Subject: Joint for our new arm

Hello,

We build six-axis robot arms for small workshops and sell them through dealers. For the shoulder and elbow we need a hollow joint actuator: motor, reduction, position sensing and drive in one body. We expect to take 1,000 a year.

It must hold 30 kg on a link of 0.5 m. That means 150 N m rated and 229 N m peak, 18 rpm at rated torque and 120°/s without load. Play at the output must stay under one arcminute. It will hold its load for hours, or move at rated torque and speed for half the time. The rooms are at about 20 °C, and our links carry off about 1 W per kelvin.

Please stay within 160 mm diameter, 130 mm length and 5 kg. An 18 mm cable bundle runs through the middle and must not touch anything that spins fast.

The fixed link has a 110 mm opening for the rear of the joint, with eight M5 screws and four 4 mm dowels on a 132 mm circle. The moving link has sixteen M5 screws on a 100 mm circle, one 4 mm dowel, and a ring-shaped spigot of 80 mm, 3 mm high.

Supply is 48 V through XT30 plugs and passes on to the next joint. It cannot take power back. Control is by EtherCAT or CAN, with all plugs at the rear. The joint must know its angle and turns when switched on again. We need no brake, and our stop circuit cuts the supply.

The workshops are dusty but dry, and nothing is washed down. Grease must not leak. Our dealers should be able to renew it with hand tools, without touching the electronics.

This is a precision part in a mid-priced arm. We will pay for accuracy, but not for decoration.

Regards,
Purchasing, robot arms

## Design

## What 30 kg at half a metre asks

The load gives 30 × 9.81 × 0.5 = 147 N m, about the axis or as a tilt across it, depending on how the arm stands. Peak torque is 229 N m. Rated output is 150 N m × 1.885 rad/s = 283 W.

The 110 mm opening limits the motor, the 18 mm bundle takes the centre, and one arcminute of play limits the gear.

## Finding torque around a hole

| Option | At the brief's limits | Result |
|---|---|---|
| Direct drive | Rotor 130 across and 100 long at 20 kPa of shear: 53 N m | A third of the torque |
| Two-stage planetary gear | Play is commonly several arcminutes | Fails on play |
| Strain wave gear | 101:1 in one stage, play under 40 arcseconds expected | Chosen |
| Motor beside the cable tube | 41 mm of room; needs 24 × (90 / 41)² = 116 mm of stack | Too long |
| Hollow motor round the tube | Stator 90 across, stack 24 mm | Chosen |

The gear is a bought size 32 hat-type set with 200 and 202 teeth. The flexspline's brim is fixed and the circular spline is the output, so the ratio is 202 / 2 = 101.

The hat's brim turns outward and leaves its motor end open. The front bearing's hub, 68 across, reaches 9.6 mm into the 80 mm barrel. A cup with its floor there would push the gear forward by that length.

## Motor against gear

At 72% gear efficiency the motor must give 150 / (101 × 0.72) + 0.15 for drag = 2.2 N m, and 3.3 N m at peak. On a 60 mm bore and a 24 mm stack, 2.2 N m is 16 kPa of shear.

The stator has 18 teeth and the rotor 20 magnets, 3 mm thick, with a 0.5 mm air gap. Each coil has 26 turns of 0.8 mm wire. At an estimated 0.228 N m/A:

- 10 A gives (2.28 − 0.15) × 101 × 0.72 = 155 N m.
- 15 A gives 238 N m.
- 120°/s asks 20 × 101 = 2,020 rpm of the rotor, which we expect on 48 V.

## Keeping the cam on centre

The wave generator is rigid, so it must run on the circular spline's axis. The bearing carrier is 0.02 mm tight in the housing. The other three pilots have 0.01, 0.005 and 0.005 mm of play, which puts the cam at most 0.01 mm off before runout and its own fit on the shaft. Plain 0.03 mm fits would allow 0.045 mm. The price is fine turning, masked anodising and pairing by gauge.

Two 6808 bearings carry the shaft. The cam's thrust is 2 × 229 / 0.0813 × 0.07 × tan 20° = 144 N either way. A screwed retainer clamps the front bearing's outer ring against it, and the rear bearing floats on a wave spring.

A crossed roller bearing carries the output. Its expected tilt rating of 580 N m stands against 147 N m.

At peak, the moving link's sixteen screws take 229 / 0.05 / 16 = 286 N of shear each, and the fixed link's eight take 229 / 0.066 / 8 = 434 N. Friction holds about 900 N per screw at 6 kN preload and a coefficient of 0.15.

## The slow tube in the fast shaft

A tube with a 20 mm bore turns with the output and keeps the cables off the shaft. It also brings the output angle to the rear, where one board reads two magnet rings, one round the other. A sensor at the front would need wires past the clamped brim and its seals.

The tube runs in a small bearing inside the shaft. The output plate's web is only 2.3 mm thick, so it gives when the tube is out of line. We estimate 45 N on that bearing for 0.05 mm.

## Pieces and processes

At 1,000 a year the fitted metal pieces are turned, since their seats need turning in any case.

| Piece | Material | Process | What it asks of the shape |
|---|---|---|---|
| Housing, rear cover, bearing carrier, output plate | Aluminium 6061-T6 | Turned, milled or drilled, anodised | Cutter radii in pockets, masked fits |
| Motor shaft | 42CrMo4 | Turned, hardened at the seal, ground | Seats ground in one holding |
| Centre tube | Stainless 420 | Turned from drawn tube, hardened, ground | Diameters that step down rearward |
| Rotor sleeve, encoder hubs | 11SMnPb30 | Turned | Simple rings |
| Bearing retainer, shield | DC01 | Laser-cut, the retainer drilled too, zinc plated | Flat |
| Laminations, 48 | M400-50A | Stamped | One outline |
| End insulators, 2 | PA6-GF30 | Moulded | 1° draft |
| Bore guard | Acetal | Turned | Held without screws |
| Thermal pad | Silicone | Die-cut | Flat |
| Plug gasket | Silicone foam | Die-cut | Flat, openings cut 0.3 mm small all round |
| Circuit boards, 4 | FR4 | Board line | Encoder and drive boards keyed by one shifted post |

The gear set, bearings, seals, magnets, connectors and screws are bought.

## Getting the heat out

At rated torque and speed the gear loses 283 / 0.72 − 283 = 110 W. With winding and drag the total is about 170 W. Standing still under load, the winding makes about 29 W.

At a rise of 60 K the case should shed 50 W and the links 60 W, so 110 W in all. Half the time moving averages (170 + 29) / 2 = 100 W. At 30 °C in the room only about 92 W leaves, and the moving share falls to about 45%. The controller slows the joint when the case reaches 80 °C. Bare metal that hot burns at a touch, so the exposed case needs a slotted plastic shroud. Under it the case must still shed 100 − 60 = 40 W and the heat of the brake's coil, which is to be tested.

The drive's six transistors press through the thermal pad on a solid rib of the cover.

## Power, plugs and leads

Braking at peak torque returns 229 × 2.09 × 0.72 = 345 W, less about 45 W in drag and winding. A switch on the drive board closes at 56 V on an outside 10 Ω resistor, which sinks 56² / 10 = 314 W.

Three phase leads and the winding thermistor's pair rise through a grommet and an open notch in the drive board. They are plugged in on top after that board is fixed. The three electronics boards join by stacking connectors. The user's cable bundle passes through the tube, the guard and the cover.

The cover's windows leave gaps of up to 1.5 mm round the sockets, enough for workshop dust. A foam gasket, 1.5 mm thick and glued under the cover, grips the sockets and closes them. The slits between the two power sockets and between the two CAN sockets, 0.3 and 0.45 mm, are too narrow for foam and take a bead of silicone. At the power sockets' rounded ends their slit widens to 0.3 + 2 × 2.3 = 4.9 mm, and the bead must fill that corner too.

## Assembly and regreasing

1. The wound stator is bonded into the housing, on a pin that sets its angle.
2. The rotor goes in with its carrier, into the warmed housing.
3. Flexspline, output bearing and circular spline follow, then the wave generator from the toothed end.
4. The output plate goes on with the tube, and the tube's seal goes in from the rear.
5. Shield, encoder hubs, encoder board, drive board, guard, port board and the cover with its gasket close the rear.

To regrease, the dealer draws out the cable bundle, takes off the link, the tube's nut and four screws, and lifts the plate. The tube and electronics stay. The tube's flat has 0.05 mm of play on a half-width of 4.3 mm, so the angle returns only within about 0.7° and the output must be zeroed again.

## Check against the brief

| Target | Verdict |
|---|---|
| 150 N m rated, 229 peak | Motor calculated at 155 and 238; gear rating and joint to be tested |
| 18 rpm at rated torque | To be tested |
| 120°/s without load | To be tested; 2,020 rpm expected at the rotor on 48 V |
| Play under 1 arcminute | To be tested; 40 arcseconds expected |
| Holding for hours, moving half the time | To be tested; 100 W against 110 W, before the shroud and the brake's coil |
| 160 × 130 mm | To be checked with brake and shroud; 142 × 115 mm without them and the plugs |
| 5 kg | To be checked with brake and shroud; 4.4 kg estimated without them |
| 18 mm bundle, off fast parts | Met: 20 mm bore |
| Link faces and 110 mm opening | Met: barrel is 100 mm; eight M5 and four 4 mm dowels on 132 mm; sixteen M5 and one 4 mm dowel on 100 mm; 80 mm recess, 3.5 mm deep for the 3 mm spigot |
| 48 V, passed on by XT30 | Partly: at 15 A per socket, a joint drawing 9.5 A leaves 5.5 A for the next; shoulder and elbow need 19 A, so the elbow must get its own fused 48 V line. Can the arm's bundle carry it and the brakes' feed? |
| No power back to the supply | To be tested; about 300 W against 314 W in the outside resistor, whose socket is still to be chosen; the line rises to 56 V: can your supply stand that? |
| EtherCAT or CAN, plugs at rear | Plugs met; communication to be tested |
| Angle and turns at switch-on | To be tested; needs an outside memory battery |
| No brake, outside stop | No brake, as asked, but a safe stop is missed: an unpowered joint can be driven backwards, so a stop lets the 30 kg fall. The rotor needs a spring-applied brake above 147 / 101 = 1.5 N m, within the 15 mm and 0.6 kg left, which it shares with the shroud; the stop circuit must feed its coil directly, as a falling arm can keep the cut 48 V line alive |
| Dusty, dry rooms | Partly: a foam gasket closes the plug windows round the sockets, but between guard and tube (24.5 − 23.5) / 2 = 0.5 mm stays open toward the magnet rings and boards. That gap needs a felt ring or a lip, which isn't in the model yet |
| No grease leaks | Sealed at every exit; to be tested |
| Regreasing by dealers | Partly: hand tools open the gear and the electronics stay shut, but the cable bundle must come out and the output needs a new zero. The drive's software, still to be written, must take that zero over EtherCAT or CAN, with the links pinned at a known angle; may the bundle come out? |
| 1,000 a year, mid-priced arm | Processes suit the number; not costed |

The paired fits are the main cost risk. The sensor chips' pin assignments must be checked against their data sheets before boards are ordered.

## A falling arm and a hot case

The model that follows still lacks the brake and its feed, the shroud, the elbow's line and the dust ring between guard and tube. The brake's place on the rotor and its coil's heat have to be worked out first, as they may lengthen the housing. The shroud's slots and fixing follow, round whatever the links leave bare. Until then a safe stop and a case that is safe to touch are missed. The brake and the shroud hold up its release.

design.py (build123d, millimetres) builds the pieces and their assembly, and ends with product, the parts list, where each made piece names the folder of its shop programs. Part 1 of 2:

FILE: design.py
"""RH-32 hollow-shaft strain wave joint actuator: 48 V, 150 N m, size 32 gear, no brake.

Pieces of the stack have their origin on the axis. Their z is the station along it,
from the flange's rear face toward the cover.
"""
from math import cos, pi, radians, sin, tan

from build123d import *


# ---------------------------------------------------------------- fits and edges
EDGE, LEAD = 0.3, 0.5  # broken edge, lead-in chamfer
SLIP = 0.03  # play of a plain pilot, off the shaft
# The pilots that centre the rigid wave generator: the maker's are fine-turned, masked and paired by gauge, the gear's own are ground.
# The carrier has no play: it is n5 in H6, and goes into the warmed housing. With the others' play all on one side the cam stands 0.01 off the circular spline's axis.
PAIRED, GROUND, CARRIER_GRIP = 0.01, 0.005, 0.02
BOND, STATOR_BOND = 0.05, 0.1  # play of a bonded seat, and of the stator in its aluminium housing
PRESS = 0.05  # grip of a plug in its socket
PITCH = {2: 0.4, 2.5: 0.45, 3: 0.5, 4: 0.7, 5: 0.8, 24: 1}
CLEAR = {2: 2.4, 2.5: 2.7, 3: 3.4, 4: 4.5, 5: 5.5}
CAP_HEAD = {2: 3.8, 2.5: 4.5, 3: 5.5, 4: 7.0}  # ISO 4762
KEY = {2: 1.5, 2.5: 2.0, 3: 2.5, 4: 3.0}
SUNK_HEAD, SUNK_BELOW = 2.24, 0.1  # ISO 10642: head in diameters, and its depth under the face

# ---------------------------------------------------------------- outside
FLANGE_D, FLANGE_T = 142, 9
BARREL_D, SEAM_Z, REAR_Z = 100, 52, 68
GROOVES, GROOVE_Z, GROOVE_PITCH, GROOVE_W, GROOVE_DEPTH = 6, 6, 5, 1.5, 0.6
MOUNT_PCD = 132  # mates with the fixed link: 8 x M5 and 4 dowels on PCD 132
DOWEL_D = 4
DOWEL_ANGLES = [60 + 90 * k for k in range(4)]
MOUNT_ANGLES = [a for a in range(0, 360, 30) if a not in DOWEL_ANGLES]
DIAGONALS = [45 + 90 * k for k in range(4)]
NOTCH_W, NOTCH_DEPTH = 8, 5
CLOCK = -4.5  # cover and boards against the flange's pattern
AXIS_HEIGHT = FLANGE_D / 2

# ---------------------------------------------------------------- gear and output bearing, size 32
FLEX_TEETH, RING_TEETH = 200, 202
RATIO = RING_TEETH / (RING_TEETH - FLEX_TEETH)
BRIM_D, BRIM_BORE, BRIM_T, BRIM_PILOT_D = 141.4, 118, 4, 122
CUP_BORE, CUP_WALL, TEETH_D, TEETH_W = 80, 0.6, 82.2, 13
RACE_Z, RACE_W = -FLANGE_T - BRIM_T, 20
ROLLER_PCD, ROLLER_D, ROLLERS, ROLLER_Z = 111, 7, 46, -21
OUTPUT_D, OUTPUT_PCD, OUTPUT_HOLES = 110, 100, 16  # mates with the moving link: 16 x M5 on PCD 100
OUTPUT_ANGLES = [k * 360 / OUTPUT_HOLES for k in range(OUTPUT_HOLES)]
PLATE_SCREW_ANGLES = [a + 180 / OUTPUT_HOLES for a in DIAGONALS]
INNER_BORE, INNER_TAP, INNER_BACK, SPLINE_Z, SPLINE_T = 88, 9, 1.5, -34, 9
CAM_Z, CAM_W, CAM_D, CAM_WEB, CAM_PCD, CAM_SCREWS = -27, 13, 60, 6, 34, 6
BALLS, BALL_D = 23, 7
PLATE_Z, PLATE_T = SPLINE_Z - SPLINE_T, 4
FRONT_Z = PLATE_Z - PLATE_T
PLATE_PILOT_D, PLATE_PILOT_H, PLATE_HUB_D, PLATE_HUB_Z = 85, 1.8, 32, -37
RECESS_D, RECESS_DEPTH, INDEX_ANGLE = 80, 3.5, 90 + 180 / OUTPUT_HOLES  # the link centres in 80 H7, and one dowel hole 4 H7 clocks it
RECESS_Z = FRONT_Z + RECESS_DEPTH

# ---------------------------------------------------------------- motor: 18 slots, 20 poles
STATOR_D, STATOR_BORE, SLOTS = 90, 60, 18
SHEET_T, SHEETS, STACK_Z = 0.5, 48, 1.5
STACK_L = SHEET_T * SHEETS
STACK_END = STACK_Z + STACK_L
HALF_SLOT = 180 / SLOTS
TOOTH_W, TOOTH_FROM, TOOTH_TO, SLOT_MOUTH, TIP_R, SLOT_FILLET = 5, 31.8, 41, 2.4, 31.2, 0.4
PEG_R, PEG_D, PEG_L, PEG_HOLE, PEGS = 42.7, 1.5, 2, 1.8, 3
LINER_T = 0.2
INSULATOR_D, INSULATOR_T, RIM_W, RIM_H, LIP_R, LIP_W, LIP_T, LIP_H, DRAFT = 87, 1, 1.3, 5, 31, 7.6, 1.2, 4.5, 1
COIL_FROM, COIL_TO, WIRE_D, COIL_ENDS = 32.1, 40.7, 0.8, (34, 39.3)
NEEDLE_LANE = 1.8  # left free between two coils for the winding needle, which is 1.6 wide
POLES, AIR_GAP, MAGNET_T, MAGNET_W, MAGNET_CROWN = 20, 0.5, 3, 7.8, 14
SLEEVE_D = STATOR_BORE - 2 * (AIR_GAP + MAGNET_T)
SLEEVE_BORE, SLEEVE_LIP = 46, 1
LEAD_ANGLE, LEAD_STEP, LEAD_R, LEAD_D = 70, 5, 38, 2  # 16 AWG in PTFE
LEAD_ANGLES = [LEAD_ANGLE + k * LEAD_STEP for k in (1, 0, -1)]  # U, V, W
STATOR_CLOCK = LEAD_ANGLE + HALF_SLOT
SENSOR_ANGLE, SENSOR_D, SENSOR_L, SENSOR_HOLE = LEAD_ANGLE + 2 * HALF_SLOT, 1.7, 3, 2.2
STATOR_PIN, STATOR_PIN_R, STATOR_PIN_ANGLE, STATOR_PIN_HOLE = (3, 8), 39.5, LEAD_ANGLE + 120, 3.2  # the stator seats only with its leads under their slot

# ---------------------------------------------------------------- shaft, tube, bearings and seals
SHAFT_D, BEARING_D, BEARING_W = 40, 52, 7  # 6808
FRONT_BEARING_Z, REAR_BEARING_Z = -14, 27
SHOULDER_D, COLLAR_D, COLLAR_W, SHAFT_END_Z, HUB_SEAT_D, HUB_SEAT_L = 43, 48, 3, 38.5, 39, 3.5
SHAFT_BORE, NOSE_BORE, NOSE_BORE_Z = 30, 28, -16
RING_T, RING_W, RING_GROOVE = 1.5, 2.3, 0.75  # snap ring SW 40
RING_SLOT = RING_T + 0.1
RETAINER_D, RETAINER_BORE, RETAINER_T, RETAINER_PCD, RETAINER_NIP = 69, 49, 2.5, 60, 0.05  # the outer ring stands proud by the nip
TUBE_BORE, TUBE_D, TUBE_SEAT_D, TUBE_LAND_D, TUBE_END_D, TUBE_NOSE_D, TUBE_END_Z = 20, 27, 25, 24, 23.5, 22.5, 52
TUBE_THREAD, TUBE_FLAT, KEY_PLAY, KEY_T, TUBE_NUT_AF, TUBE_NUT_H = 24, 11.2, 0.1, 2, 27, 3  # M24 x 1 with a flat, in a D-hole
TUBE_BEARING_D, TUBE_BEARING_W, TUBE_SEAL_W = 32, 4, 4  # 6705, and its seal in the same bore
TUBE_SEAL_Z = SHAFT_END_Z - TUBE_SEAL_W
TUBE_BEARING_Z = TUBE_SEAL_Z - TUBE_BEARING_W
RAMP = 1  # length of a lead-in that a seal passes
SEAL_W, SHAFT_SEAL_Z = 5, -22
SPRING_H, SPRING_T, SPRING_SET = 1.5, 0.5, 0.1
CORD, CORD_DEPTH, CORD_SLOT = 1.5, 1.15, 2  # O-ring cord and its groove
THIN_CORD, THIN_DEPTH, THIN_SLOT = 1, 0.75, 1.5
BRIM_ORING, RACE_ORING, SPLINE_ORING, CARRIER_ORING, PLATE_ORING, TUBE_ORING = 120, 123, 90, 88, 87, 23

# ---------------------------------------------------------------- inside of housing and carrier
PILOT_H, PILOT_BORE = 2, 113
MOUTH_D, MOUTH_Z, WINDING_ROOM_D = 91, -3, 88
WALL_Z, FLOOR_Z, HUB_D, LIP_BORE = 34, 37, 57, 46
CHAMBER_D, BOARD_SEAT_D, BAY_D, RIB_W, BAY_FILLET = 66, 80, 93, 9, 5.5
PASSAGE_R, PASSAGE_W, PASSAGE_ANGLES, GROMMET_T = 38.5, 9, (LEAD_ANGLES[-1], SENSOR_ANGLE), 0.8
LEAD_BEND, SENSOR_BEND = 6.1, 2.4
CARRIER_D, CARRIER_T, CARRIER_Z, CARRIER_HUB_D, CARRIER_LIP_D = 112, 2.5, -4, 68, 48.5
CARRIER_PCD, CARRIER_SCREWS, CARRIER_ORING_Z = 103, 6, -6.3
CARRIER_TAP, CAM_TAP, POST_TAP, COVER_TAP = 6.4, 7, 5.5, 7  # depths of full thread
FLANGE_SCREW, COVER_SCREW, CAM_SCREW, BOARD_SCREW, PORT_SCREW, SHIELD_SCREW = (4, 16), (3, 20), (3, 12), (2.5, 6), (2, 5), (2, 3)  # ISO 4762
CARRIER_SCREW, PLATE_SCREW = (3, 8), (4, 20)  # ISO 10642

# ---------------------------------------------------------------- encoders and boards
BOARD_T = 1.6
WINDING_BOARD_Z, WINDING_BOARD_BORE, COIL_HOLE, LEAD_HOLE = STACK_END + RIM_H, 62, 1.1, 1.8
SENSOR_Z = STACK_END + INSULATOR_T
SHIELD_D, SHIELD_BORE, SHIELD_T, SHIELD_PCD, SHIELD_ANGLES = 65.4, 45, 0.5, 61, (45, 165, 285)
TRACK_Z, TRACK_T, HEAD_T, HEAD_GAP = 42.1, 2, 0.9, 0.5
MOTOR_TRACK, OUTPUT_TRACK = (50.5, 64.5), (29, 44.5)  # bore and outside of the magnet rings
MOTOR_MASTER_D, MOTOR_NONIUS_IN = 2 * 64 * 1.5 / pi, 3.6  # iC-MU150: 64 pairs of 1.5 poles, the nonius track so far inside them
OUTPUT_MASTER_D, OUTPUT_NONIUS_IN = 2 * 32 * 2 / pi, 4  # iC-MU200: 32 pairs of 2.0 poles
SETTING = 0.3  # each hub slides so far either way, and is bonded where a gauge on the board's seat gives HEAD_GAP
MOTOR_HUB_WEB, MOTOR_HUB_PILOT, MOTOR_HUB_RECESS_D, MOTOR_HUB_LIP, MOTOR_HUB_BORE = 1.5, 1, 46.5, 1, 31
OUTPUT_HUB_Z, OUTPUT_HUB_WEB = 39.5, 1.6
ENCODER_Z = TRACK_Z + TRACK_T + HEAD_GAP + HEAD_T
ENCODER_D, ENCODER_BORE, EAR_W = 65, 26, 8
POST_R, POST_H, POST_AF, POST_STUD = 36, 8, 4.5, 6
POST_SHIFT = 9  # one post stands off its diagonal, so that the boards go in one way only
POST_ANGLES = [*DIAGONALS[:-1], DIAGONALS[-1] + POST_SHIFT]
DRIVE_Z = ENCODER_Z + BOARD_T + POST_H
DRIVE_TOP = DRIVE_Z + BOARD_T
GUARD_D, GUARD_BORE, GUARD_Z, GUARD_FLANGE_T = 28, 24.5, TUBE_END_Z - 3, 0.7
DRIVE_D, DRIVE_BORE, BOARD_NOTCH_R = 90, GUARD_D + 0.2, 5.2
LEAD_NOTCH = (3.5, 37)  # corner of the notch in the drive board's rim that the leads come up through
SPACER_H, SPACER_D, SPACER_HOLE, SPACER_STUB, PORT_HOLE = 5, 4.35, 3, 1.4, 2.2
SPACERS = [(-33, -18.5), (14.5, -21), (36, -3)]
PORT_Z = DRIVE_TOP + SPACER_H
PORT_TOP = PORT_Z + BOARD_T
PORT_BORE, PORT_EDGE, PORT_GAP = 32, 17, (-19.5, 22)
FET_SIZE, FET_COLUMNS, FET_ROWS = (6, 5, 1), (-2.5, -12.5), (23.5, 30, 36.5)  # high side, low side; U, V, W
FETS = [(u, v) for v in FET_ROWS for u in FET_COLUMNS]
PAD_T, PAD_SQUEEZE, PAD_SIZE, PAD_CORNER = 2.5, 0.5, (17, 19), 1
PAD_AT = (sum(FET_COLUMNS) / 2, FET_ROWS[1])
PHASE_AT, PHASE_PITCH, PHASE_HOLE, PHASE_PEGS, PHASE_PEG_HOLE = (14.5, 12.4), 3.5, 1.9, (10, 6.5), 1.4  # MR30
PHASE_W, PHASE_H, PHASE_NOSE, PHASE_PLUG_L = 11.5, 5.3, 13.2, 8.5
THERMISTOR_AT, ENCODER_LINK_AT, PORT_LINK_AT = (5.3, 33.4), (-20, -13), (4, -37.5)
ENCODER_LINK_ROWS, PORT_LINK_ROWS, LINK_PITCH, LINK_BASE = 5, 8, 1.27, 2.5
ENCODER_PIN_L, ENCODER_SOCKET_H, PORT_PIN_L, PORT_SOCKET_H = 3, 4.6, 1.9, 2.2  # the posts set the spacing; neither socket bottoms

# ---------------------------------------------------------------- cover and its sockets
COVER_PCD, COVER_CBORE, COVER_CBORE_DEPTH = 89, 6, 3.3
COVER_BORE, COVER_SLEEVE_D, COVER_SLEEVE_Z, COVER_CHAMFER = 26, 30, 57.5, 1
COVER_ROOM_D, COVER_T, COVER_FILLET, BOSS_R = 92, 2, 3.5, 4.5
SPIGOT_D, SPIGOT_Z, SEAM_GAP = 96, 50.5, 0.1
SINK_W, SINK_FROM = 18, 8
SINK_Z = DRIVE_TOP + FET_SIZE[2] + PAD_T - PAD_SQUEEZE
POWER_AT, POWER_SIZE, POWER_PITCH, POWER_HOLE = [(-11.4, -25.2), (-5.9, -25.2)], (5.2, 10.2, 10.7), 5, 1.8  # XT30
CAN_AT, BATTERY_AT = [(1.1, -28), (7.3, -28)], (22, -16.5)  # JST GH, 2 pins
BLEEDER_AT, BLEEDER_SIZE, BLEEDER_PITCH, BLEEDER_PIN, BLEEDER_HOLE = (22, -23.1), (5.8, 4.25, POWER_SIZE[2]), 2, 0.8, 1.1  # it stands on the drive board
ETHERCAT_AT = [(-27.8, -5.2), (-20.6, -5.2)]  # JST SH, 4 pins
GH_SIZE, SH4_SIZE, SH2_SIZE, GH_PITCH, SH_PITCH, WAFER_WALLS = (5.75, 4.25, 4.05), (6, 2.9, 4.25), (4, 2.9, 4.25), 1.25, 1, (0.8, 0.6)
LED_AT, LED_D, LIGHT_PIPE_L, LIGHT_PIPE_COLLAR = (34.8, 7.3), 2, 3.2, (3.2, 0.8)
WINDOW_FILLET = 1.1
POWER_WINDOW = [(-14.4, -31), (10.7, -31), (10.7, -25), (-2.4, -25), (-2.4, -19.4), (-14.4, -19.4)]
AUX_WINDOW, ETHERCAT_WINDOW = (5.6, 13), (15.5, 4)
POWER_CORNERS = (2.3, 1.2)  # radii at an XT30's round and square ends
GASKET_T = 1.5  # foam; its openings are drawn as they fit the sockets, and the die cuts them 0.3 smaller all round
GASKET = [(-33.5, -1.7), (-33.5, -9), (-16.5, -26), (-16.5, -33), (12.5, -33), (26.5, -28), (26.5, -11.5), (17.5, -11.5), (17.5, -23.6),
          (-0.6, -23.6), (-0.6, -17.6), (-15.6, -17.6), (-15.6, -1.7)]  # round the windows, clear of the sleeve and the port board's screws

UP = (Align.CENTER, Align.CENTER, Align.MIN)
DOWN = (Align.CENTER, Align.CENTER, Align.MAX)


# ================================================================ helpers
def polar(r, angle):
    return r * cos(radians(angle)), r * sin(radians(angle))


def circle_of(pcd, angles, turn=0):
    return [polar(pcd / 2, a + turn) for a in angles]


def evenly(count):
    return [k * 360 / count for k in range(count)]


def middle(points):
    return tuple(sum(v) / len(points) for v in zip(*points))


def level(z, down=False):
    """A work plane across the axis; holes go into it from above, or from below."""
    return Plane((0, 0, z), (1, 0, 0), (0, 0, -1 if down else 1))


def chamfered(corners):
    """(diameter, z) points of a turned outline; a third number chamfers that corner."""
    points = []
    for k, (d, z, *size) in enumerate(corners):
        if not size:
            points.append((d, z))
            continue
        for other in (corners[k - 1], corners[(k + 1) % len(corners)]):
            way = Vector((other[0] - d) / 2, other[1] - z).normalized() * size[0]
            points.append((d + 2 * way.X, z + way.Y))
    return points


def half_section(corners):
    with BuildSketch(Plane.XZ) as section:
        with BuildLine():
            Polyline([(d / 2, z) for d, z in chamfered(corners)], close=True)
        make_face()
    return section.sketch


def ring_section(bore, outside, z0, z1):
    return half_section([(bore, z0), (outside, z0), (outside, z1), (bore, z1)])


def drill(points, z, d, depth):
    """Holes from station z, toward the front if depth is positive."""
    with Locations([(x, y, z) for x, y in points]):
        Cylinder(d / 2, abs(depth), align=DOWN if depth > 0 else UP, mode=Mode.SUBTRACT)


def tap_drill_depth(m, depth):
    return depth + 2 * PITCH[m] * (1 if depth > 0 else -1)


def tap(points, z, m, depth):
    drill(points, z, m, depth)
    drill(points, z, m - PITCH[m], tap_drill_depth(m, depth))


def sink_diameter(m):
    return SUNK_HEAD * m + 2 * SUNK_BELOW


def break_mouths(points, z, d):
    """Chamfers on holes that open toward the rear at station z."""
    with Locations([(x, y, z) for x, y in points]):
        Cone(d / 2, d / 2 + EDGE, EDGE, align=DOWN, mode=Mode.SUBTRACT)


def countersink(points, z, m, depth):
    """Clearance holes for ISO 10642 screws that come from the front."""
    drill(points, z, CLEAR[m], -depth)
    with Locations([(x, y, z) for x, y in points]):
        Cone(sink_diameter(m) / 2, CLEAR[m] / 2, (sink_diameter(m) - CLEAR[m]) / 2, align=UP, mode=Mode.SUBTRACT)


def threads(points, z, m, depth, male=False):
    return [{"male": male, "d": m, "pitch": PITCH[m], "from": [x, y, z], "to": [x, y, z - depth]} for x, y in points]


MOUNT_HOLES = circle_of(MOUNT_PCD, MOUNT_ANGLES)
DOWEL_HOLES = circle_of(MOUNT_PCD, DOWEL_ANGLES)
FLANGE_SCREWS = circle_of(MOUNT_PCD, DIAGONALS)
OUTPUT_BOLTS = circle_of(OUTPUT_PCD, OUTPUT_ANGLES)
PLATE_SCREWS = circle_of(OUTPUT_PCD, PLATE_SCREW_ANGLES)
CARRIER_HOLES = circle_of(CARRIER_PCD, evenly(CARRIER_SCREWS))
CAM_HOLES = circle_of(CAM_PCD, evenly(CAM_SCREWS))
COVER_HOLES = circle_of(COVER_PCD, DIAGONALS)
POSTS = circle_of(2 * POST_R, POST_ANGLES)
RETAINER_HOLES = circle_of(RETAINER_PCD, DIAGONALS)
INDEX_HOLE = circle_of(OUTPUT_PCD, [INDEX_ANGLE])
STATOR_PIN_SEAT = circle_of(2 * STATOR_PIN_R, [STATOR_PIN_ANGLE], CLOCK)
SHIELD_HOLES = circle_of(SHIELD_PCD, SHIELD_ANGLES)
POWER_PINS = [(u, v + s * POWER_PITCH / 2) for u, v in POWER_AT for s in (1, -1)]
PHASE_PINS = [(PHASE_AT[0] + k * PHASE_PITCH, PHASE_AT[1]) for k in (-1, 0, 1)]
PHASE_LEGS = [(PHASE_AT[0] + s * PHASE_PEGS[1], PHASE_AT[1] + PHASE_PEGS[0]) for s in (-1, 1)]
BLEEDER_PINS = [(BLEEDER_AT[0], BLEEDER_AT[1] + s * BLEEDER_PITCH / 2) for s in (1, -1)]

# ================================================================ housing, carrier, cover, output plate
HOUSING = [
    (SPIGOT_D, SEAM_Z, EDGE), (BARREL_D, SEAM_Z, EDGE), (BARREL_D, 0), (FLANGE_D, 0, LEAD), (FLANGE_D, -FLANGE_T, LEAD),
    (BRIM_BORE - PAIRED, -FLANGE_T), (BRIM_BORE - PAIRED, -FLANGE_T - PILOT_H, LEAD), (PILOT_BORE, -FLANGE_T - PILOT_H, EDGE),
    (PILOT_BORE, -FLANGE_T), (MOUTH_D, -FLANGE_T, LEAD), (MOUTH_D, MOUTH_Z), (STATOR_D, MOUTH_Z + 2), (STATOR_D, STACK_END),
    (WINDING_ROOM_D, STACK_END), (WINDING_ROOM_D, REAR_BEARING_Z), (BEARING_D, REAR_BEARING_Z, LEAD),
    (BEARING_D, REAR_BEARING_Z + BEARING_W + SPRING_H), (LIP_BORE, REAR_BEARING_Z + BEARING_W + SPRING_H), (LIP_BORE, FLOOR_Z),
    (CHAMBER_D, FLOOR_Z), (CHAMBER_D, ENCODER_Z), (BOARD_SEAT_D, ENCODER_Z), (BOARD_SEAT_D, SPIGOT_Z, LEAD), (SPIGOT_D, SPIGOT_Z)]
GROOVE_STATIONS = [GROOVE_Z + k * GROOVE_PITCH for k in range(GROOVES)]
BAYS = [(POST_SHIFT / 2, 90 - POST_SHIFT), (90, 90), (180, 90), (270, 90)]  # middle and span; the shifted post has a wider rib


def bay_pocket(span):
    """The room between two ribs that lie so many degrees apart, about +x."""
    apex = RIB_W / 2 / sin(radians(span / 2))
    x, y = polar(BAY_D, span / 2)
    with BuildSketch() as pocket:
        Circle(BAY_D / 2)
        Polygon((apex, 0), (apex + x, -y), (apex + x, y), align=None, mode=Mode.INTERSECT)
        Circle(LIP_BORE / 2, mode=Mode.SUBTRACT)
        fillet(pocket.vertices().filter_by(lambda v: abs(v.Y) > 1), BAY_FILLET)
    return pocket.sketch


def lead_passage(wider=0.0):
    """The slot that the motor's leads and their plug pass through."""
    with BuildSketch() as slot:
        SlotArc(Edge.make_circle(PASSAGE_R, start_angle=PASSAGE_ANGLES[0], end_angle=PASSAGE_ANGLES[1]), PASSAGE_W + 2 * wider)
    return slot.sketch


def make_housing():
    with BuildPart() as housing:
        revolve(half_section(HOUSING), Axis.Z)
        for z in GROOVE_STATIONS:  # cooling grooves over the stator
            revolve(ring_section(BARREL_D - 2 * GROOVE_DEPTH, BARREL_D, z - GROOVE_W / 2, z + GROOVE_W / 2), Axis.Z, mode=Mode.SUBTRACT)
        revolve(ring_section(HUB_D, WINDING_ROOM_D, REAR_BEARING_Z, WALL_Z), Axis.Z, mode=Mode.SUBTRACT)  # room for the end turns
        revolve(ring_section(BRIM_ORING, BRIM_ORING + 2 * THIN_SLOT, -FLANGE_T, -FLANGE_T + THIN_DEPTH), Axis.Z, mode=Mode.SUBTRACT)
        with BuildSketch(level(FLOOR_Z)):  # board bay
            for angle, span in BAYS:
                add(bay_pocket(span), rotation=angle + CLOCK)
        extrude(amount=SEAM_Z - FLOOR_Z, mode=Mode.SUBTRACT)
        with BuildSketch(level(WALL_Z)):
            add(lead_passage(), rotation=CLOCK)
        extrude(amount=FLOOR_Z - WALL_Z, mode=Mode.SUBTRACT)
        with BuildSketch():  # notches for the heads of the flange screws
            with PolarLocations(MOUNT_PCD / 2 + NOTCH_W / 2, len(DIAGONALS), DIAGONALS[0]):
                SlotCenterToCenter(NOTCH_W, NOTCH_W)
        extrude(amount=-NOTCH_DEPTH, mode=Mode.SUBTRACT)
        drill(MOUNT_HOLES, 0, CLEAR[5], FLANGE_T)
        drill(DOWEL_HOLES, 0, DOWEL_D, FLANGE_T)
        break_mouths(MOUNT_HOLES, 0, CLEAR[5])
        break_mouths(DOWEL_HOLES, 0, DOWEL_D)
        drill(FLANGE_SCREWS, 0, CLEAR[4], FLANGE_T)
        tap(CARRIER_HOLES, -FLANGE_T, 3, -CARRIER_TAP)
        tap(circle_of(COVER_PCD, DIAGONALS, CLOCK), SPIGOT_Z, 3, COVER_TAP)
        tap(circle_of(2 * POST_R, POST_ANGLES, CLOCK), ENCODER_Z, 2.5, POST_TAP)
        drill(circle_of(SHIELD_PCD, SHIELD_ANGLES, CLOCK), FLOOR_Z, 2, FLOOR_Z - WALL_Z)
        drill(STATOR_PIN_SEAT, FLOOR_Z, STATOR_PIN[0], FLOOR_Z - WALL_Z)
    return housing.part


CARRIER_FACE_Z, RETAINER_Z = -FLANGE_T - CARRIER_T, FRONT_BEARING_Z + BEARING_W
RETAINER_FLOOR_Z, RETAINER_ROOM_D = RETAINER_Z - RETAINER_NIP, RETAINER_D + 1
CARRIER = [
    (RETAINER_ROOM_D, CARRIER_Z, EDGE), (MOUTH_D + CARRIER_GRIP, CARRIER_Z, LEAD), (MOUTH_D + CARRIER_GRIP, -FLANGE_T), (CARRIER_D, -FLANGE_T, EDGE),
    (CARRIER_D, CARRIER_FACE_Z, EDGE), (CARRIER_HUB_D, CARRIER_FACE_Z), (CARRIER_HUB_D, SHAFT_SEAL_Z, LEAD), (BEARING_D, SHAFT_SEAL_Z, LEAD),
    (BEARING_D, SHAFT_SEAL_Z + SEAL_W), (CARRIER_LIP_D, SHAFT_SEAL_Z + SEAL_W), (CARRIER_LIP_D, FRONT_BEARING_Z), (BEARING_D, FRONT_BEARING_Z),
    (BEARING_D, RETAINER_FLOOR_Z, EDGE), (RETAINER_ROOM_D, RETAINER_FLOOR_Z)]


def make_bearing_carrier():
    """Closes the motor toward the gear, and holds the located bearing and the shaft seal"""
    with BuildPart() as carrier:
        revolve(half_section(CARRIER), Axis.Z)
        revolve(ring_section(MOUTH_D - 2 * CORD_DEPTH, CARRIER_D, CARRIER_ORING_Z - CORD_SLOT / 2, CARRIER_ORING_Z + CORD_SLOT / 2), Axis.Z, mode=Mode.SUBTRACT)
        countersink(CARRIER_HOLES, CARRIER_FACE_Z, 3, CARRIER_T)
        tap(RETAINER_HOLES, RETAINER_FLOOR_Z, 3, CARRIER_TAP)
    return carrier.part


def retainer_outline():
    with BuildSketch() as outline:
        Circle(RETAINER_D / 2)
        Circle(RETAINER_BORE / 2, mode=Mode.SUBTRACT)
    return outline.sketch


def make_bearing_retainer():
    """Clamps the located bearing's outer ring against the wave generator's thrust, 144 N either way at peak torque"""
    with BuildPart() as retainer:
        extrude(retainer_outline(), RETAINER_T)
        countersink(RETAINER_HOLES, 0, 3, RETAINER_T)
    return retainer.part


COVER = [
    (COVER_BORE, REAR_Z, EDGE), (BARREL_D, REAR_Z, COVER_CHAMFER), (BARREL_D, SEAM_Z + SEAM_GAP, EDGE), (SPIGOT_D - SLIP, SEAM_Z + SEAM_GAP),
    (SPIGOT_D - SLIP, SPIGOT_Z, LEAD), (COVER_PCD - 2 * BOSS_R - 2, SPIGOT_Z), (COVER_PCD - 2 * BOSS_R - 2, COVER_SLEEVE_Z), (COVER_BORE, COVER_SLEEVE_Z, EDGE)]


def cover_room(sleeve=True, sink=True):
    """The hollow of the cover between its screw bosses, round the sleeve and the transistors' rib."""
    with BuildSketch() as room:
        Circle(COVER_ROOM_D / 2)
        with PolarLocations(COVER_PCD / 2 + BOSS_R, len(DIAGONALS), DIAGONALS[0]):
            SlotCenterToCenter(2 * BOSS_R, 2 * BOSS_R, mode=Mode.SUBTRACT)
        if sleeve:
            Circle(COVER_SLEEVE_D / 2, mode=Mode.SUBTRACT)
        if sink:
            with Locations((PAD_AT[0], SINK_FROM)):
                Rectangle(SINK_W, COVER_ROOM_D, align=(Align.CENTER, Align.MIN), mode=Mode.SUBTRACT)
        offset(amount=-COVER_FILLET)
        offset(amount=COVER_FILLET)
    return room.sketch


def cover_windows():
    with BuildSketch() as windows:
        Polygon(*POWER_WINDOW, align=None)
        with Locations(middle([BATTERY_AT, BLEEDER_AT])):
            Rectangle(*AUX_WINDOW)
        with Locations(middle(ETHERCAT_AT)):
            Rectangle(*ETHERCAT_WINDOW)
        fillet(windows.vertices(), WINDOW_FILLET)
    return windows.sketch


def make_rear_cover():
    with BuildPart() as cover:
        revolve(half_section(COVER), Axis.Z)
        with BuildSketch(level(SPIGOT_Z)):
            add(cover_room(sleeve=False, sink=False))
        extrude(amount=COVER_SLEEVE_Z - SPIGOT_Z, mode=Mode.SUBTRACT)
        with BuildSketch(level(COVER_SLEEVE_Z)):
            add(cover_room(sleeve=False, sink=False))
            Circle(COVER_SLEEVE_D / 2, mode=Mode.SUBTRACT)
        extrude(amount=SINK_Z - COVER_SLEEVE_Z, mode=Mode.SUBTRACT)
        with BuildSketch(level(SINK_Z)):
            add(cover_room())
        extrude(amount=REAR_Z - COVER_T - SINK_Z, mode=Mode.SUBTRACT)
        with BuildSketch(level(REAR_Z)):
            add(cover_windows())
        extrude(amount=-COVER_T, mode=Mode.SUBTRACT)
        drill([LED_AT], REAR_Z, LED_D, COVER_T)
        drill(COVER_HOLES, REAR_Z, CLEAR[3], REAR_Z - SPIGOT_Z)
        drill(COVER_HOLES, REAR_Z, COVER_CBORE, COVER_CBORE_DEPTH)
    return cover.part


GUARD_TOP = DRIVE_TOP + GUARD_FLANGE_T
GUARD = [
    (COVER_BORE, GUARD_TOP), (COVER_SLEEVE_D, GUARD_TOP), (COVER_SLEEVE_D, DRIVE_TOP), (GUARD_D, DRIVE_TOP), (GUARD_D, GUARD_Z, LEAD),
    (GUARD_BORE, GUARD_Z, EDGE), (GUARD_BORE, GUARD_TOP - 2 * RAMP)]


def make_bore_guard():
    """It lines the drive board's hole and laps the tube's end, to keep cables and dirt off the electrics.

    Its flange is shut in between the board and the cover's sleeve."""
    with BuildPart() as guard:
        revolve(half_section(GUARD), Axis.Z)
    return guard.part


KEY_Z, WEB_Z, KEY_PILOT_D = RECESS_Z + KEY_T, PLATE_Z + PLATE_PILOT_H, TUBE_THREAD - 2
PLATE = [
    (TUBE_SEAT_D, PLATE_HUB_Z, LEAD), (PLATE_HUB_D, PLATE_HUB_Z, LEAD), (PLATE_HUB_D, WEB_Z), (PLATE_PILOT_D - PAIRED, WEB_Z, LEAD),
    (PLATE_PILOT_D - PAIRED, PLATE_Z), (OUTPUT_D, PLATE_Z, EDGE), (OUTPUT_D, FRONT_Z, LEAD), (RECESS_D, FRONT_Z, LEAD), (RECESS_D, RECESS_Z),
    (KEY_PILOT_D, RECESS_Z), (KEY_PILOT_D, KEY_Z), (TUBE_SEAT_D, KEY_Z)]


def d_hole():
    with BuildSketch() as hole:
        Circle(TUBE_THREAD / 2 + KEY_PLAY)
        with Locations((TUBE_FLAT + KEY_PLAY / 2, 0)):
            Rectangle(TUBE_THREAD, TUBE_THREAD, align=(Align.MIN, Align.CENTER), mode=Mode.SUBTRACT)
        fillet(hole.vertices().filter_by(lambda v: abs(v.Y) > 1), 3)
    return hole.sketch


def make_output_plate():
    """The face for the moving link, whose screws pass on into the bearing's inner ring.

    Its thin web lets the tube follow its own bearing: 0.05 out of line put 45 N on that. With the tube's nut
    and four screws out it comes off, and the gear can be greased or changed while the encoders stay
    """
    with BuildPart() as plate:
        revolve(half_section(PLATE), Axis.Z)
        revolve(ring_section(PLATE_ORING, PLATE_ORING + 2 * CORD_SLOT, PLATE_Z - CORD_DEPTH, PLATE_Z), Axis.Z, mode=Mode.SUBTRACT)
        with BuildSketch(level(RECESS_Z)):
            add(d_hole())
        extrude(amount=KEY_T, mode=Mode.SUBTRACT)
        drill(OUTPUT_BOLTS, PLATE_Z, CLEAR[5], PLATE_T)
        drill(INDEX_HOLE, PLATE_Z, DOWEL_D, PLATE_T)
        countersink(PLATE_SCREWS, FRONT_Z, 4, PLATE_T)
    return plate.part


# ================================================================ shaft, tube, sleeve, encoder hubs
SLEEVE_Z, SLEEVE_END, SHAFT_MOUTH_D = STACK_Z - SLEEVE_LIP, STACK_END, TUBE_BEARING_D + 2 * EDGE
SLEEVE_SEAT, MOTOR_HUB_SEAT, OUTPUT_HUB_SEAT = SLEEVE_BORE - BOND, HUB_SEAT_D - BOND, TUBE_END_D - BOND
SHAFT = [
    (SHAFT_MOUTH_D, SHAFT_END_Z), (MOTOR_HUB_SEAT, SHAFT_END_Z, EDGE), (MOTOR_HUB_SEAT, SHAFT_END_Z - HUB_SEAT_L - LEAD),
    (SHAFT_D, SHAFT_END_Z - HUB_SEAT_L - 2 * LEAD), (SHAFT_D, REAR_BEARING_Z), (SHOULDER_D, REAR_BEARING_Z), (SHOULDER_D, SLEEVE_END),
    (SLEEVE_SEAT, SLEEVE_END, LEAD), (SLEEVE_SEAT, SLEEVE_Z), (COLLAR_D, SLEEVE_Z), (COLLAR_D, SLEEVE_Z - COLLAR_W, EDGE),
    (SHOULDER_D, SLEEVE_Z - COLLAR_W), (SHOULDER_D, RETAINER_Z), (SHAFT_D, RETAINER_Z), (SHAFT_D, CAM_Z, LEAD),
    (NOSE_BORE, CAM_Z, EDGE), (NOSE_BORE, NOSE_BORE_Z), (SHAFT_BORE, NOSE_BORE_Z + 1), (SHAFT_BORE, TUBE_BEARING_Z),
    (TUBE_BEARING_D, TUBE_BEARING_Z), (TUBE_BEARING_D, SHAFT_END_Z - RAMP)]


def make_motor_shaft():
    """Carries the rotor, and the wave generator on its nose"""
    with BuildPart() as shaft:
        revolve(half_section(SHAFT), Axis.Z)
        revolve(ring_section(SHAFT_D - 2 * RING_GROOVE, SHAFT_D, FRONT_BEARING_Z - RING_SLOT, FRONT_BEARING_Z), Axis.Z, mode=Mode.SUBTRACT)
        tap(CAM_HOLES, CAM_Z, 3, -CAM_TAP)
    return shaft.part


HUB_STOP_Z, TUBE_STOP_Z = OUTPUT_HUB_Z - SETTING, TUBE_BEARING_Z - SETTING
PLATE_SEAT, PLATE_SEAT_Z, TUBE_ORING_Z = TUBE_SEAT_D - SLIP, KEY_Z + EDGE, PLATE_HUB_Z - 2
TUBE = [
    (TUBE_BORE, TUBE_END_Z, EDGE), (TUBE_NOSE_D, TUBE_END_Z), (OUTPUT_HUB_SEAT, TUBE_END_Z - RAMP), (OUTPUT_HUB_SEAT, HUB_STOP_Z), (TUBE_LAND_D, HUB_STOP_Z - RAMP),
    (TUBE_LAND_D, TUBE_SEAL_Z), (TUBE_SEAT_D, TUBE_SEAL_Z - RAMP), (TUBE_SEAT_D, TUBE_STOP_Z), (TUBE_D, TUBE_STOP_Z), (TUBE_D, PLATE_HUB_Z), (PLATE_SEAT, PLATE_HUB_Z),
    (PLATE_SEAT, PLATE_SEAT_Z + LEAD), (TUBE_THREAD, PLATE_SEAT_Z), (TUBE_THREAD, FRONT_Z, 0.7), (TUBE_BORE, FRONT_Z, LEAD)]
TUBE_THREAD_L = PLATE_SEAT_Z - FRONT_Z - 1.5 * PITCH[TUBE_THREAD]


def make_centre_tube():
    """Keeps the user's cables off the fast shaft, and brings the output angle back to its encoder.

    In the output plate its seat centres it, a flat clocks it and a nut clamps it. Its seal passes only cones.
    While the plate is off, the shoulder ahead of its bearing keeps the magnet ring off the sensor
    """
    with BuildPart() as tube:
        revolve(half_section(TUBE), Axis.Z)
        revolve(ring_section(TUBE_SEAT_D - 2 * THIN_DEPTH, TUBE_D, TUBE_ORING_Z - THIN_SLOT / 2, TUBE_ORING_Z + THIN_SLOT / 2), Axis.Z, mode=Mode.SUBTRACT)
        with Locations((TUBE_FLAT, 0, FRONT_Z)):
            Box(TUBE_D, TUBE_D, PLATE_SEAT_Z - FRONT_Z, align=(Align.MIN, Align.CENTER, Align.MIN), mode=Mode.SUBTRACT)
    return tube.part


SLEEVE = [
    (SLEEVE_BORE, SLEEVE_END, EDGE), (SLEEVE_D, SLEEVE_END, EDGE), (SLEEVE_D, STACK_Z), (SLEEVE_D + 2 * SLEEVE_LIP, STACK_Z),
    (SLEEVE_D + 2 * SLEEVE_LIP, SLEEVE_Z, EDGE), (SLEEVE_BORE, SLEEVE_Z, LEAD)]


def make_rotor_sleeve():
    """Back iron of the magnets, which stand on its lip; a comb spaces them while they bond, and they are magnetised after"""
    with BuildPart() as sleeve:
        revolve(half_section(SLEEVE), Axis.Z)
    return sleeve.part


MOTOR_HUB_Z, MOTOR_LIP_Z, MOTOR_HUB_END = SHAFT_END_Z - HUB_SEAT_L, SHAFT_END_Z + SETTING, TRACK_Z + MOTOR_HUB_PILOT
MOTOR_HUB = [
    (MOTOR_HUB_RECESS_D, MOTOR_HUB_END), (MOTOR_TRACK[0] - BOND, MOTOR_HUB_END, EDGE), (MOTOR_TRACK[0] - BOND, TRACK_Z), (MOTOR_TRACK[1], TRACK_Z, EDGE),
    (MOTOR_TRACK[1], TRACK_Z - MOTOR_HUB_WEB, EDGE), (MOTOR_TRACK[0], TRACK_Z - MOTOR_HUB_WEB), (MOTOR_TRACK[0], SHAFT_END_Z, EDGE), (SHOULDER_D, SHAFT_END_Z),
    (SHOULDER_D, MOTOR_HUB_Z, EDGE), (HUB_SEAT_D, MOTOR_HUB_Z, EDGE), (HUB_SEAT_D, MOTOR_LIP_Z), (MOTOR_HUB_BORE, MOTOR_LIP_Z),
    (MOTOR_HUB_BORE, MOTOR_LIP_Z + MOTOR_HUB_LIP), (MOTOR_HUB_RECESS_D, MOTOR_LIP_Z + MOTOR_HUB_LIP)]


def make_motor_encoder_hub():
    """Holds the outer magnet ring; its lip ends the setting range and keeps the tube's seal in"""
    with BuildPart() as hub:
        revolve(half_section(MOTOR_HUB), Axis.Z)
    return hub.part


OUTPUT_HUB = [
    (TUBE_END_D, TRACK_Z + TRACK_T, EDGE), (OUTPUT_TRACK[0] - BOND, TRACK_Z + TRACK_T, EDGE), (OUTPUT_TRACK[0] - BOND, TRACK_Z), (OUTPUT_TRACK[1], TRACK_Z, EDGE),
    (OUTPUT_TRACK[1], TRACK_Z - OUTPUT_HUB_WEB, EDGE), (OUTPUT_TRACK[0], TRACK_Z - OUTPUT_HUB_WEB), (OUTPUT_TRACK[0], OUTPUT_HUB_Z, EDGE), (TUBE_END_D, OUTPUT_HUB_Z, 0.2)]


def make_output_encoder_hub():
    """Holds the inner magnet ring on the tube, level with the outer one"""
    with BuildPart() as hub:
        revolve(half_section(OUTPUT_HUB), Axis.Z)
    return hub.part


def shield_outline():
    with BuildSketch() as outline:
        Circle(SHIELD_D / 2)
        Circle(SHIELD_BORE / 2, mode=Mode.SUBTRACT)
        with Locations(SHIELD_HOLES):
            Circle(CLEAR[2] / 2, mode=Mode.SUBTRACT)
    return outline.sketch


def make_shield():
    """Keeps the motor's field from the encoders"""
    with BuildPart() as shield:
        extrude(shield_outline(), SHIELD_T)
    return shield.part


def make_thermal_pad():
    """Leads the transistors' heat into the cover's rib"""
    with BuildPart() as pad:
        with BuildSketch():
            RectangleRounded(*PAD_SIZE, PAD_CORNER)
        extrude(amount=PAD_T)
    return pad.part


def make_plug_gasket():
    """Keeps dust out of the cover's windows.

    The power sockets share one opening and the CAN sockets another; a bead of silicone, not drawn, closes the slit in each pair
    """
    with BuildSketch() as power:
        Rectangle(POWER_AT[1][0] - POWER_AT[0][0] + POWER_SIZE[0], POWER_SIZE[1])
        fillet(power.vertices().group_by(Axis.Y)[0], POWER_CORNERS[0])
        fillet(power.vertices().group_by(Axis.Y)[-1], POWER_CORNERS[1])
    with BuildPart() as gasket:
        with BuildSketch() as outline:
            Polygon(*GASKET, align=None)
            fillet(outline.vertices(), WINDOW_FILLET)
            with Locations(middle(POWER_AT)):
                add(power.sketch, mode=Mode.SUBTRACT)
            with Locations(middle(CAN_AT)):
                Rectangle(CAN_AT[1][0] - CAN_AT[0][0] + GH_SIZE[0], GH_SIZE[1], mode=Mode.SUBTRACT)
            with Locations(BATTERY_AT):
                Rectangle(GH_SIZE[1], GH_SIZE[0], mode=Mode.SUBTRACT)
            with Locations(BLEEDER_AT):
                Rectangle(BLEEDER_SIZE[1], BLEEDER_SIZE[0], mode=Mode.SUBTRACT)
            with Locations(ETHERCAT_AT):
                Rectangle(SH4_SIZE[0], SH4_SIZE[1], mode=Mode.SUBTRACT)
        extrude(amount=GASKET_T)
    return gasket.part


# ================================================================ stator and magnets
def beside_tooth(x, y):
    """A point of the tooth under a slot that lies about +x."""
    return tuple(Vector(x, y).rotate(Axis.Z, -HALF_SLOT))[:2]


def slot_corners(inset=0.0):
    side = [beside_tooth(TOOTH_FROM, TOOTH_W / 2 + inset), beside_tooth(TOOTH_TO - inset, TOOTH_W / 2 + inset)]
    return [*side, ((TOOTH_TO - inset) / cos(radians(HALF_SLOT)), 0), *[(x, -y) for x, y in side[::-1]]]


SLOT_FROM = STATOR_BORE / 2 - 1
SLOT = [(SLOT_FROM, -SLOT_MOUTH / 2), (TIP_R, -SLOT_MOUTH / 2), *slot_corners(), (TIP_R, SLOT_MOUTH / 2), (SLOT_FROM, SLOT_MOUTH / 2)]
PEG_HOLES = circle_of(2 * PEG_R, evenly(PEGS))


def make_lamination():
    with BuildSketch() as slot:
        Polygon(*SLOT, align=None)
        fillet(slot.vertices().filter_by(lambda v: abs(v.Y) > SLOT_MOUTH), SLOT_FILLET)
    with BuildPart() as lamination:
        with BuildSketch():
            Circle((STATOR_D - STATOR_BOND) / 2)
            Circle(STATOR_BORE / 2, mode=Mode.SUBTRACT)
            with PolarLocations(0, SLOTS, HALF_SLOT):
                add(slot.sketch, mode=Mode.SUBTRACT)
            with Locations(PEG_HOLES):
                Circle(PEG_HOLE / 2, mode=Mode.SUBTRACT)
        extrude(amount=SHEET_T)
    return lamination.part


def make_slot_liner():
    with BuildPart() as liner:
        with BuildSketch() as fold:
            Polygon(*slot_corners(), *slot_corners(LINER_T)[::-1], align=None)
            fillet(fold.vertices().group_by(lambda v: abs(v.Y))[-1], SLOT_FILLET)
        extrude(amount=STACK_L)
    return liner.part


def make_end_insulator():
    """Lies on the stack's end; the coils are wound between its lips and its rim."""
    lean = RIM_H * tan(radians(DRAFT))
    with BuildPart() as insulator:
        with BuildSketch():
            Circle(INSULATOR_D / 2)
            Circle(TOOTH_TO / cos(radians(HALF_SLOT)), mode=Mode.SUBTRACT)
            with PolarLocations(LIP_R, SLOTS):
                Rectangle(PEG_R - LIP_R, TOOTH_W + 2 * LINER_T, align=(Align.MIN, Align.CENTER))
        extrude(amount=INSULATOR_T)
        revolve(half_section([(INSULATOR_D, INSULATOR_T), (INSULATOR_D - 2 * lean, RIM_H), (INSULATOR_D - 2 * RIM_W + 2 * lean, RIM_H), (INSULATOR_D - 2 * RIM_W, INSULATOR_T)]), Axis.Z)
        with BuildSketch():
            with PolarLocations(LIP_R, SLOTS):
                Rectangle(LIP_T, LIP_W)
        extrude(amount=LIP_H, taper=DRAFT)
        with Locations(PEG_HOLES):
            Cylinder(PEG_D / 2, PEG_L, align=DOWN)
    return insulator.part


def make_coil():
    """26 turns in layers of 10, 9, 6 and 1 round the tooth on +x, with the start and the finish standing up to the winding board; one solid"""
    width, length = TOOTH_W + 2 * LINER_T, STACK_L + 2 * INSULATOR_T
    with BuildPart() as coil:
        for x in (COIL_FROM, COIL_TO):
            build = x * tan(radians(HALF_SLOT)) - NEEDLE_LANE / 2 - width / 2
            with BuildSketch(Plane.YZ.offset(x)):
                RectangleRounded(width + 2 * build, length + 2 * build, build)
        loft()
        Box(STATOR_D, width, length, mode=Mode.SUBTRACT)
        with Locations([(x, 0, length / 2 + 1) for x in COIL_ENDS]):
            Cylinder(WIRE_D / 2, RIM_H + BOARD_T - INSULATOR_T - 0.5, align=UP)
    return coil.part


def make_magnet():
    inside = (SLEEVE_D + BOND) / 2
    with BuildPart() as magnet:
        with BuildSketch():
            with Locations((SLEEVE_D / 2 + MAGNET_T - MAGNET_CROWN, 0)):
                Circle(MAGNET_CROWN)
            Rectangle(STATOR_D, MAGNET_W, mode=Mode.INTERSECT)
            Circle(inside, mode=Mode.SUBTRACT)
        extrude(amount=STACK_L)
    return magnet.part


def make_thermistor():
    with BuildPart() as bead:
        Cylinder(SENSOR_D / 2, SENSOR_L, align=DOWN)
        fillet(bead.edges().sort_by(Axis.Z)[0], SENSOR_D / 2 - 0.1)
    return bead.part


# ================================================================ circuit boards
COIL_PADS = [[polar(r, a) for r in COIL_ENDS] for a in evenly(SLOTS)]
LEAD_PADS = circle_of(2 * LEAD_R, LEAD_ANGLES, -STATOR_CLOCK)
SENSOR_PASSAGE = polar(LEAD_R, SENSOR_ANGLE - STATOR_CLOCK)
STATOR_KEY = polar(STATOR_PIN_R, STATOR_PIN_ANGLE - STATOR_CLOCK)


def winding_board_outline():
    with BuildSketch() as outline:
        Circle(INSULATOR_D / 2)
        Circle(WINDING_BOARD_BORE / 2, mode=Mode.SUBTRACT)
    return outline.sketch


def make_winding_board():
    with BuildPart() as board:
        extrude(winding_board_outline(), BOARD_T)
        drill([p for pair in COIL_PADS for p in pair], BOARD_T, COIL_HOLE, BOARD_T)
        drill(LEAD_PADS, BOARD_T, LEAD_HOLE, BOARD_T)
        drill([SENSOR_PASSAGE], BOARD_T, SENSOR_HOLE, BOARD_T)
        drill([STATOR_KEY], BOARD_T, STATOR_PIN_HOLE, BOARD_T)
    return board.part


def encoder_board_outline():
    with BuildSketch() as outline:
        Circle(ENCODER_D / 2)
        for angle in POST_ANGLES:
            Rectangle(BAY_D / 2, EAR_W, rotation=angle, align=(Align.MIN, Align.CENTER))
        Circle(BOARD_SEAT_D / 2 - 0.2, mode=Mode.INTERSECT)  # the ears centre it in the housing
        fillet(outline.vertices().filter_by(lambda v: abs(v.Y) > 1), 1)
        Circle(ENCODER_BORE / 2, mode=Mode.SUBTRACT)
    return outline.sketch


def make_encoder_board():
    with BuildPart() as board:
        extrude(encoder_board_outline(), BOARD_T)
        drill(POSTS, BOARD_T, CLEAR[2.5], BOARD_T)
    return board.part


def notched_disc(bore):
    with BuildSketch() as outline:
        Circle(DRIVE_D / 2)
        with Locations(COVER_HOLES):
            Circle(BOARD_NOTCH_R, mode=Mode.SUBTRACT)
        fillet(outline.vertices().filter_by(lambda v: abs(v.Y) > 1), 4)
        Circle(bore / 2, mode=Mode.SUBTRACT)
    return outline.sketch


def drive_board_outline():
    with BuildSketch() as outline:
        add(notched_disc(DRIVE_BORE))
        with Locations(LEAD_NOTCH):
            Rectangle(DRIVE_D, DRIVE_D, align=Align.MIN, mode=Mode.SUBTRACT)
        fillet(outline.vertices().filter_by(lambda v: abs(v.X - LEAD_NOTCH[0]) < 0.01), 1)
    return outline.sketch

def make_drive_board():
    with BuildPart() as board:
        extrude(drive_board_outline(), BOARD_T)
        for points, d in ((POSTS, CLEAR[2.5]), (SPACERS, SPACER_HOLE), (POWER_PINS, POWER_HOLE), (BLEEDER_PINS, BLEEDER_HOLE),
                          (PHASE_PINS, PHASE_HOLE), (PHASE_LEGS, PHASE_PEG_HOLE)):
            drill(points, BOARD_T, d, BOARD_T)
    return board.part


def port_board_outline():
    left, right = POWER_AT[0][0] - POWER_SIZE[0] / 2 - 0.5, POWER_AT[1][0] + POWER_SIZE[0] / 2 + 0.5
    with BuildSketch() as outline:
        add(notched_disc(PORT_BORE))
        with Locations((0, PORT_EDGE)):
            Rectangle(BARREL_D, BARREL_D, align=(Align.CENTER, Align.MIN), mode=Mode.SUBTRACT)
        with Locations((PORT_GAP[0], 0)):
            Rectangle(PORT_GAP[1] - PORT_GAP[0], BARREL_D, align=Align.MIN, mode=Mode.SUBTRACT)
        with Locations((left, POWER_WINDOW[0][1])):  # room for the power sockets
            RectangleRounded(right - left, -POWER_WINDOW[0][1], 1, align=Align.MIN, mode=Mode.SUBTRACT)
        fillet(outline.vertices().filter_by(lambda v: v.Y > -0.1 and abs(v.X) > PORT_BORE / 2 + 1 and (v.Y > 1 or abs(v.X) < PORT_BORE)), 1)
        with Locations(BLEEDER_AT):
            RectangleRounded(BLEEDER_SIZE[1] + 0.8, BLEEDER_SIZE[0] + 0.6, 1, mode=Mode.SUBTRACT)
    return outline.sketch


def make_port_board():
    with BuildPart() as board:
        extrude(port_board_outline(), BOARD_T)
        drill(SPACERS, BOARD_T, PORT_HOLE, BOARD_T)
    return board.part


# ================================================================ bought: gear set and bearings
def make_flexspline():
    """Hat type, drawn unflexed and without its 200 teeth"""
    end, back = CAM_Z - CAM_W - LEAD, RACE_Z + CUP_WALL
    bore, wall = CUP_BORE + 0.1, CUP_BORE + 0.1 + 2 * CUP_WALL
    with BuildPart() as spline:
        revolve(half_section([
            (BRIM_BORE, -FLANGE_T, EDGE), (BRIM_D, -FLANGE_T, EDGE), (BRIM_D, RACE_Z, EDGE), (BRIM_PILOT_D - GROUND, RACE_Z), (BRIM_PILOT_D - GROUND, RACE_Z - 1, EDGE),
            (BRIM_BORE, RACE_Z - 1), (BRIM_BORE, RACE_Z), (wall, RACE_Z, 1), (wall, end + TEETH_W + 2), (TEETH_D, end + TEETH_W), (TEETH_D, end, EDGE), (bore, end),
            (bore, back, 1.3), (BRIM_BORE, back)]), Axis.Z)
        revolve(ring_section(BRIM_PILOT_D - GROUND, RACE_ORING + 2 * THIN_CORD, RACE_Z, RACE_Z + THIN_DEPTH), Axis.Z, mode=Mode.SUBTRACT)
        for points, d in ((MOUNT_HOLES, CLEAR[5]), (DOWEL_HOLES, DOWEL_D), (FLANGE_SCREWS, CLEAR[4])):
            drill(points, -FLANGE_T, d, BRIM_T)
    return spline.part


def make_circular_spline():
    """Drawn without its 202 teeth"""
    bore = TEETH_D + 0.2
    with BuildPart() as spline:
        revolve(half_section([
            (bore, CAM_Z, EDGE), (INNER_BORE - GROUND, CAM_Z, LEAD), (INNER_BORE - GROUND, SPLINE_Z), (OUTPUT_D, SPLINE_Z, EDGE), (OUTPUT_D, PLATE_Z, EDGE),
            (PLATE_PILOT_D, PLATE_Z, EDGE), (PLATE_PILOT_D, PLATE_Z + 2), (bore, PLATE_Z + 2)]), Axis.Z)
        revolve(ring_section(SPLINE_ORING, SPLINE_ORING + 2 * THIN_SLOT, SPLINE_Z - THIN_DEPTH, SPLINE_Z), Axis.Z, mode=Mode.SUBTRACT)
        drill(OUTPUT_BOLTS, SPLINE_Z, CLEAR[5], SPLINE_T)
        drill(PLATE_SCREWS, SPLINE_Z, CLEAR[4], SPLINE_T)
    return spline.part


def make_wave_generator():
    """Cam and flexible ball bearing; the wave of 0.4 mm is left out"""
    front, track = CAM_Z - CAM_W, (CAM_D + CUP_BORE) / 2
    with BuildPart() as generator:
        revolve(half_section([
            (SHAFT_D, CAM_Z + 3, EDGE), (SHAFT_D + 6, CAM_Z + 3, EDGE), (SHAFT_D + 6, CAM_Z), (track - BALL_D + 1, CAM_Z), (track - BALL_D + 1, front),
            (CAM_D - 10, front), (CAM_D - 10, CAM_Z - CAM_WEB), (NOSE_BORE, CAM_Z - CAM_WEB, EDGE), (NOSE_BORE, CAM_Z), (SHAFT_D, CAM_Z)]), Axis.Z)
        with Locations((0, 0, CAM_Z - CAM_W / 2)):
            with PolarLocations(track / 2, BALLS):
                Sphere(BALL_D / 2)
        revolve(half_section([(track + BALL_D - 1, CAM_Z), (CUP_BORE, CAM_Z, EDGE), (CUP_BORE, front, EDGE), (track + BALL_D - 1, front)]), Axis.Z)
        revolve(ring_section(track - 3, track + 3, CAM_Z - 4.5, CAM_Z - 2), Axis.Z)  # cage
        drill(CAM_HOLES, CAM_Z, CLEAR[3], CAM_WEB)
    return generator.part


RACE_END = RACE_Z - RACE_W
ROLLER_REACH = ROLLER_D / sin(radians(45))  # across the corners of the raceway


def make_output_bearing_outer():
    bore, half = OUTPUT_D + 2, (ROLLER_PCD + ROLLER_REACH - OUTPUT_D - 2) / 2
    with BuildPart() as ring:
        revolve(half_section([
            (BRIM_PILOT_D, RACE_Z, EDGE), (FLANGE_D, RACE_Z, LEAD), (FLANGE_D, RACE_END, LEAD), (BRIM_PILOT_D, RACE_END, EDGE), (BRIM_PILOT_D, RACE_END + SEAL_W),
            (bore, RACE_END + SEAL_W), (bore, ROLLER_Z - half), (ROLLER_PCD + ROLLER_REACH, ROLLER_Z), (bore, ROLLER_Z + half), (bore, RACE_Z - INNER_BACK), (BRIM_PILOT_D, RACE_Z - INNER_BACK)]), Axis.Z)
        drill(MOUNT_HOLES, RACE_Z, CLEAR[5], RACE_W)
        drill(DOWEL_HOLES, RACE_Z, DOWEL_D, RACE_W / 2)
        drill(FLANGE_SCREWS, RACE_Z, 4, RACE_W / 2)
    return ring.part


def make_output_bearing_inner():
    """The inner ring with its crossed rollers as one"""
    half = (OUTPUT_D - ROLLER_PCD + ROLLER_REACH) / 2
    with BuildPart() as ring:
        revolve(half_section([
            (INNER_BORE, RACE_Z - INNER_BACK, EDGE), (OUTPUT_D, RACE_Z - INNER_BACK, EDGE), (OUTPUT_D, ROLLER_Z + half), (ROLLER_PCD - ROLLER_REACH, ROLLER_Z), (OUTPUT_D, ROLLER_Z - half),
            (OUTPUT_D, SPLINE_Z, LEAD), (INNER_BORE, SPLINE_Z, LEAD)]), Axis.Z)
        with Locations([Rot(0, 0, a) * Pos(ROLLER_PCD / 2 - 0.1, 0, ROLLER_Z) * Rot(0, 45 if k % 2 else -45, 0) for k, a in enumerate(evenly(ROLLERS))]):
            Cylinder(ROLLER_D / 2, ROLLER_D - 0.6)
        drill(OUTPUT_BOLTS, SPLINE_Z, 5, -INNER_TAP)
        drill(PLATE_SCREWS, SPLINE_Z, 4, -INNER_TAP)
    return ring.part
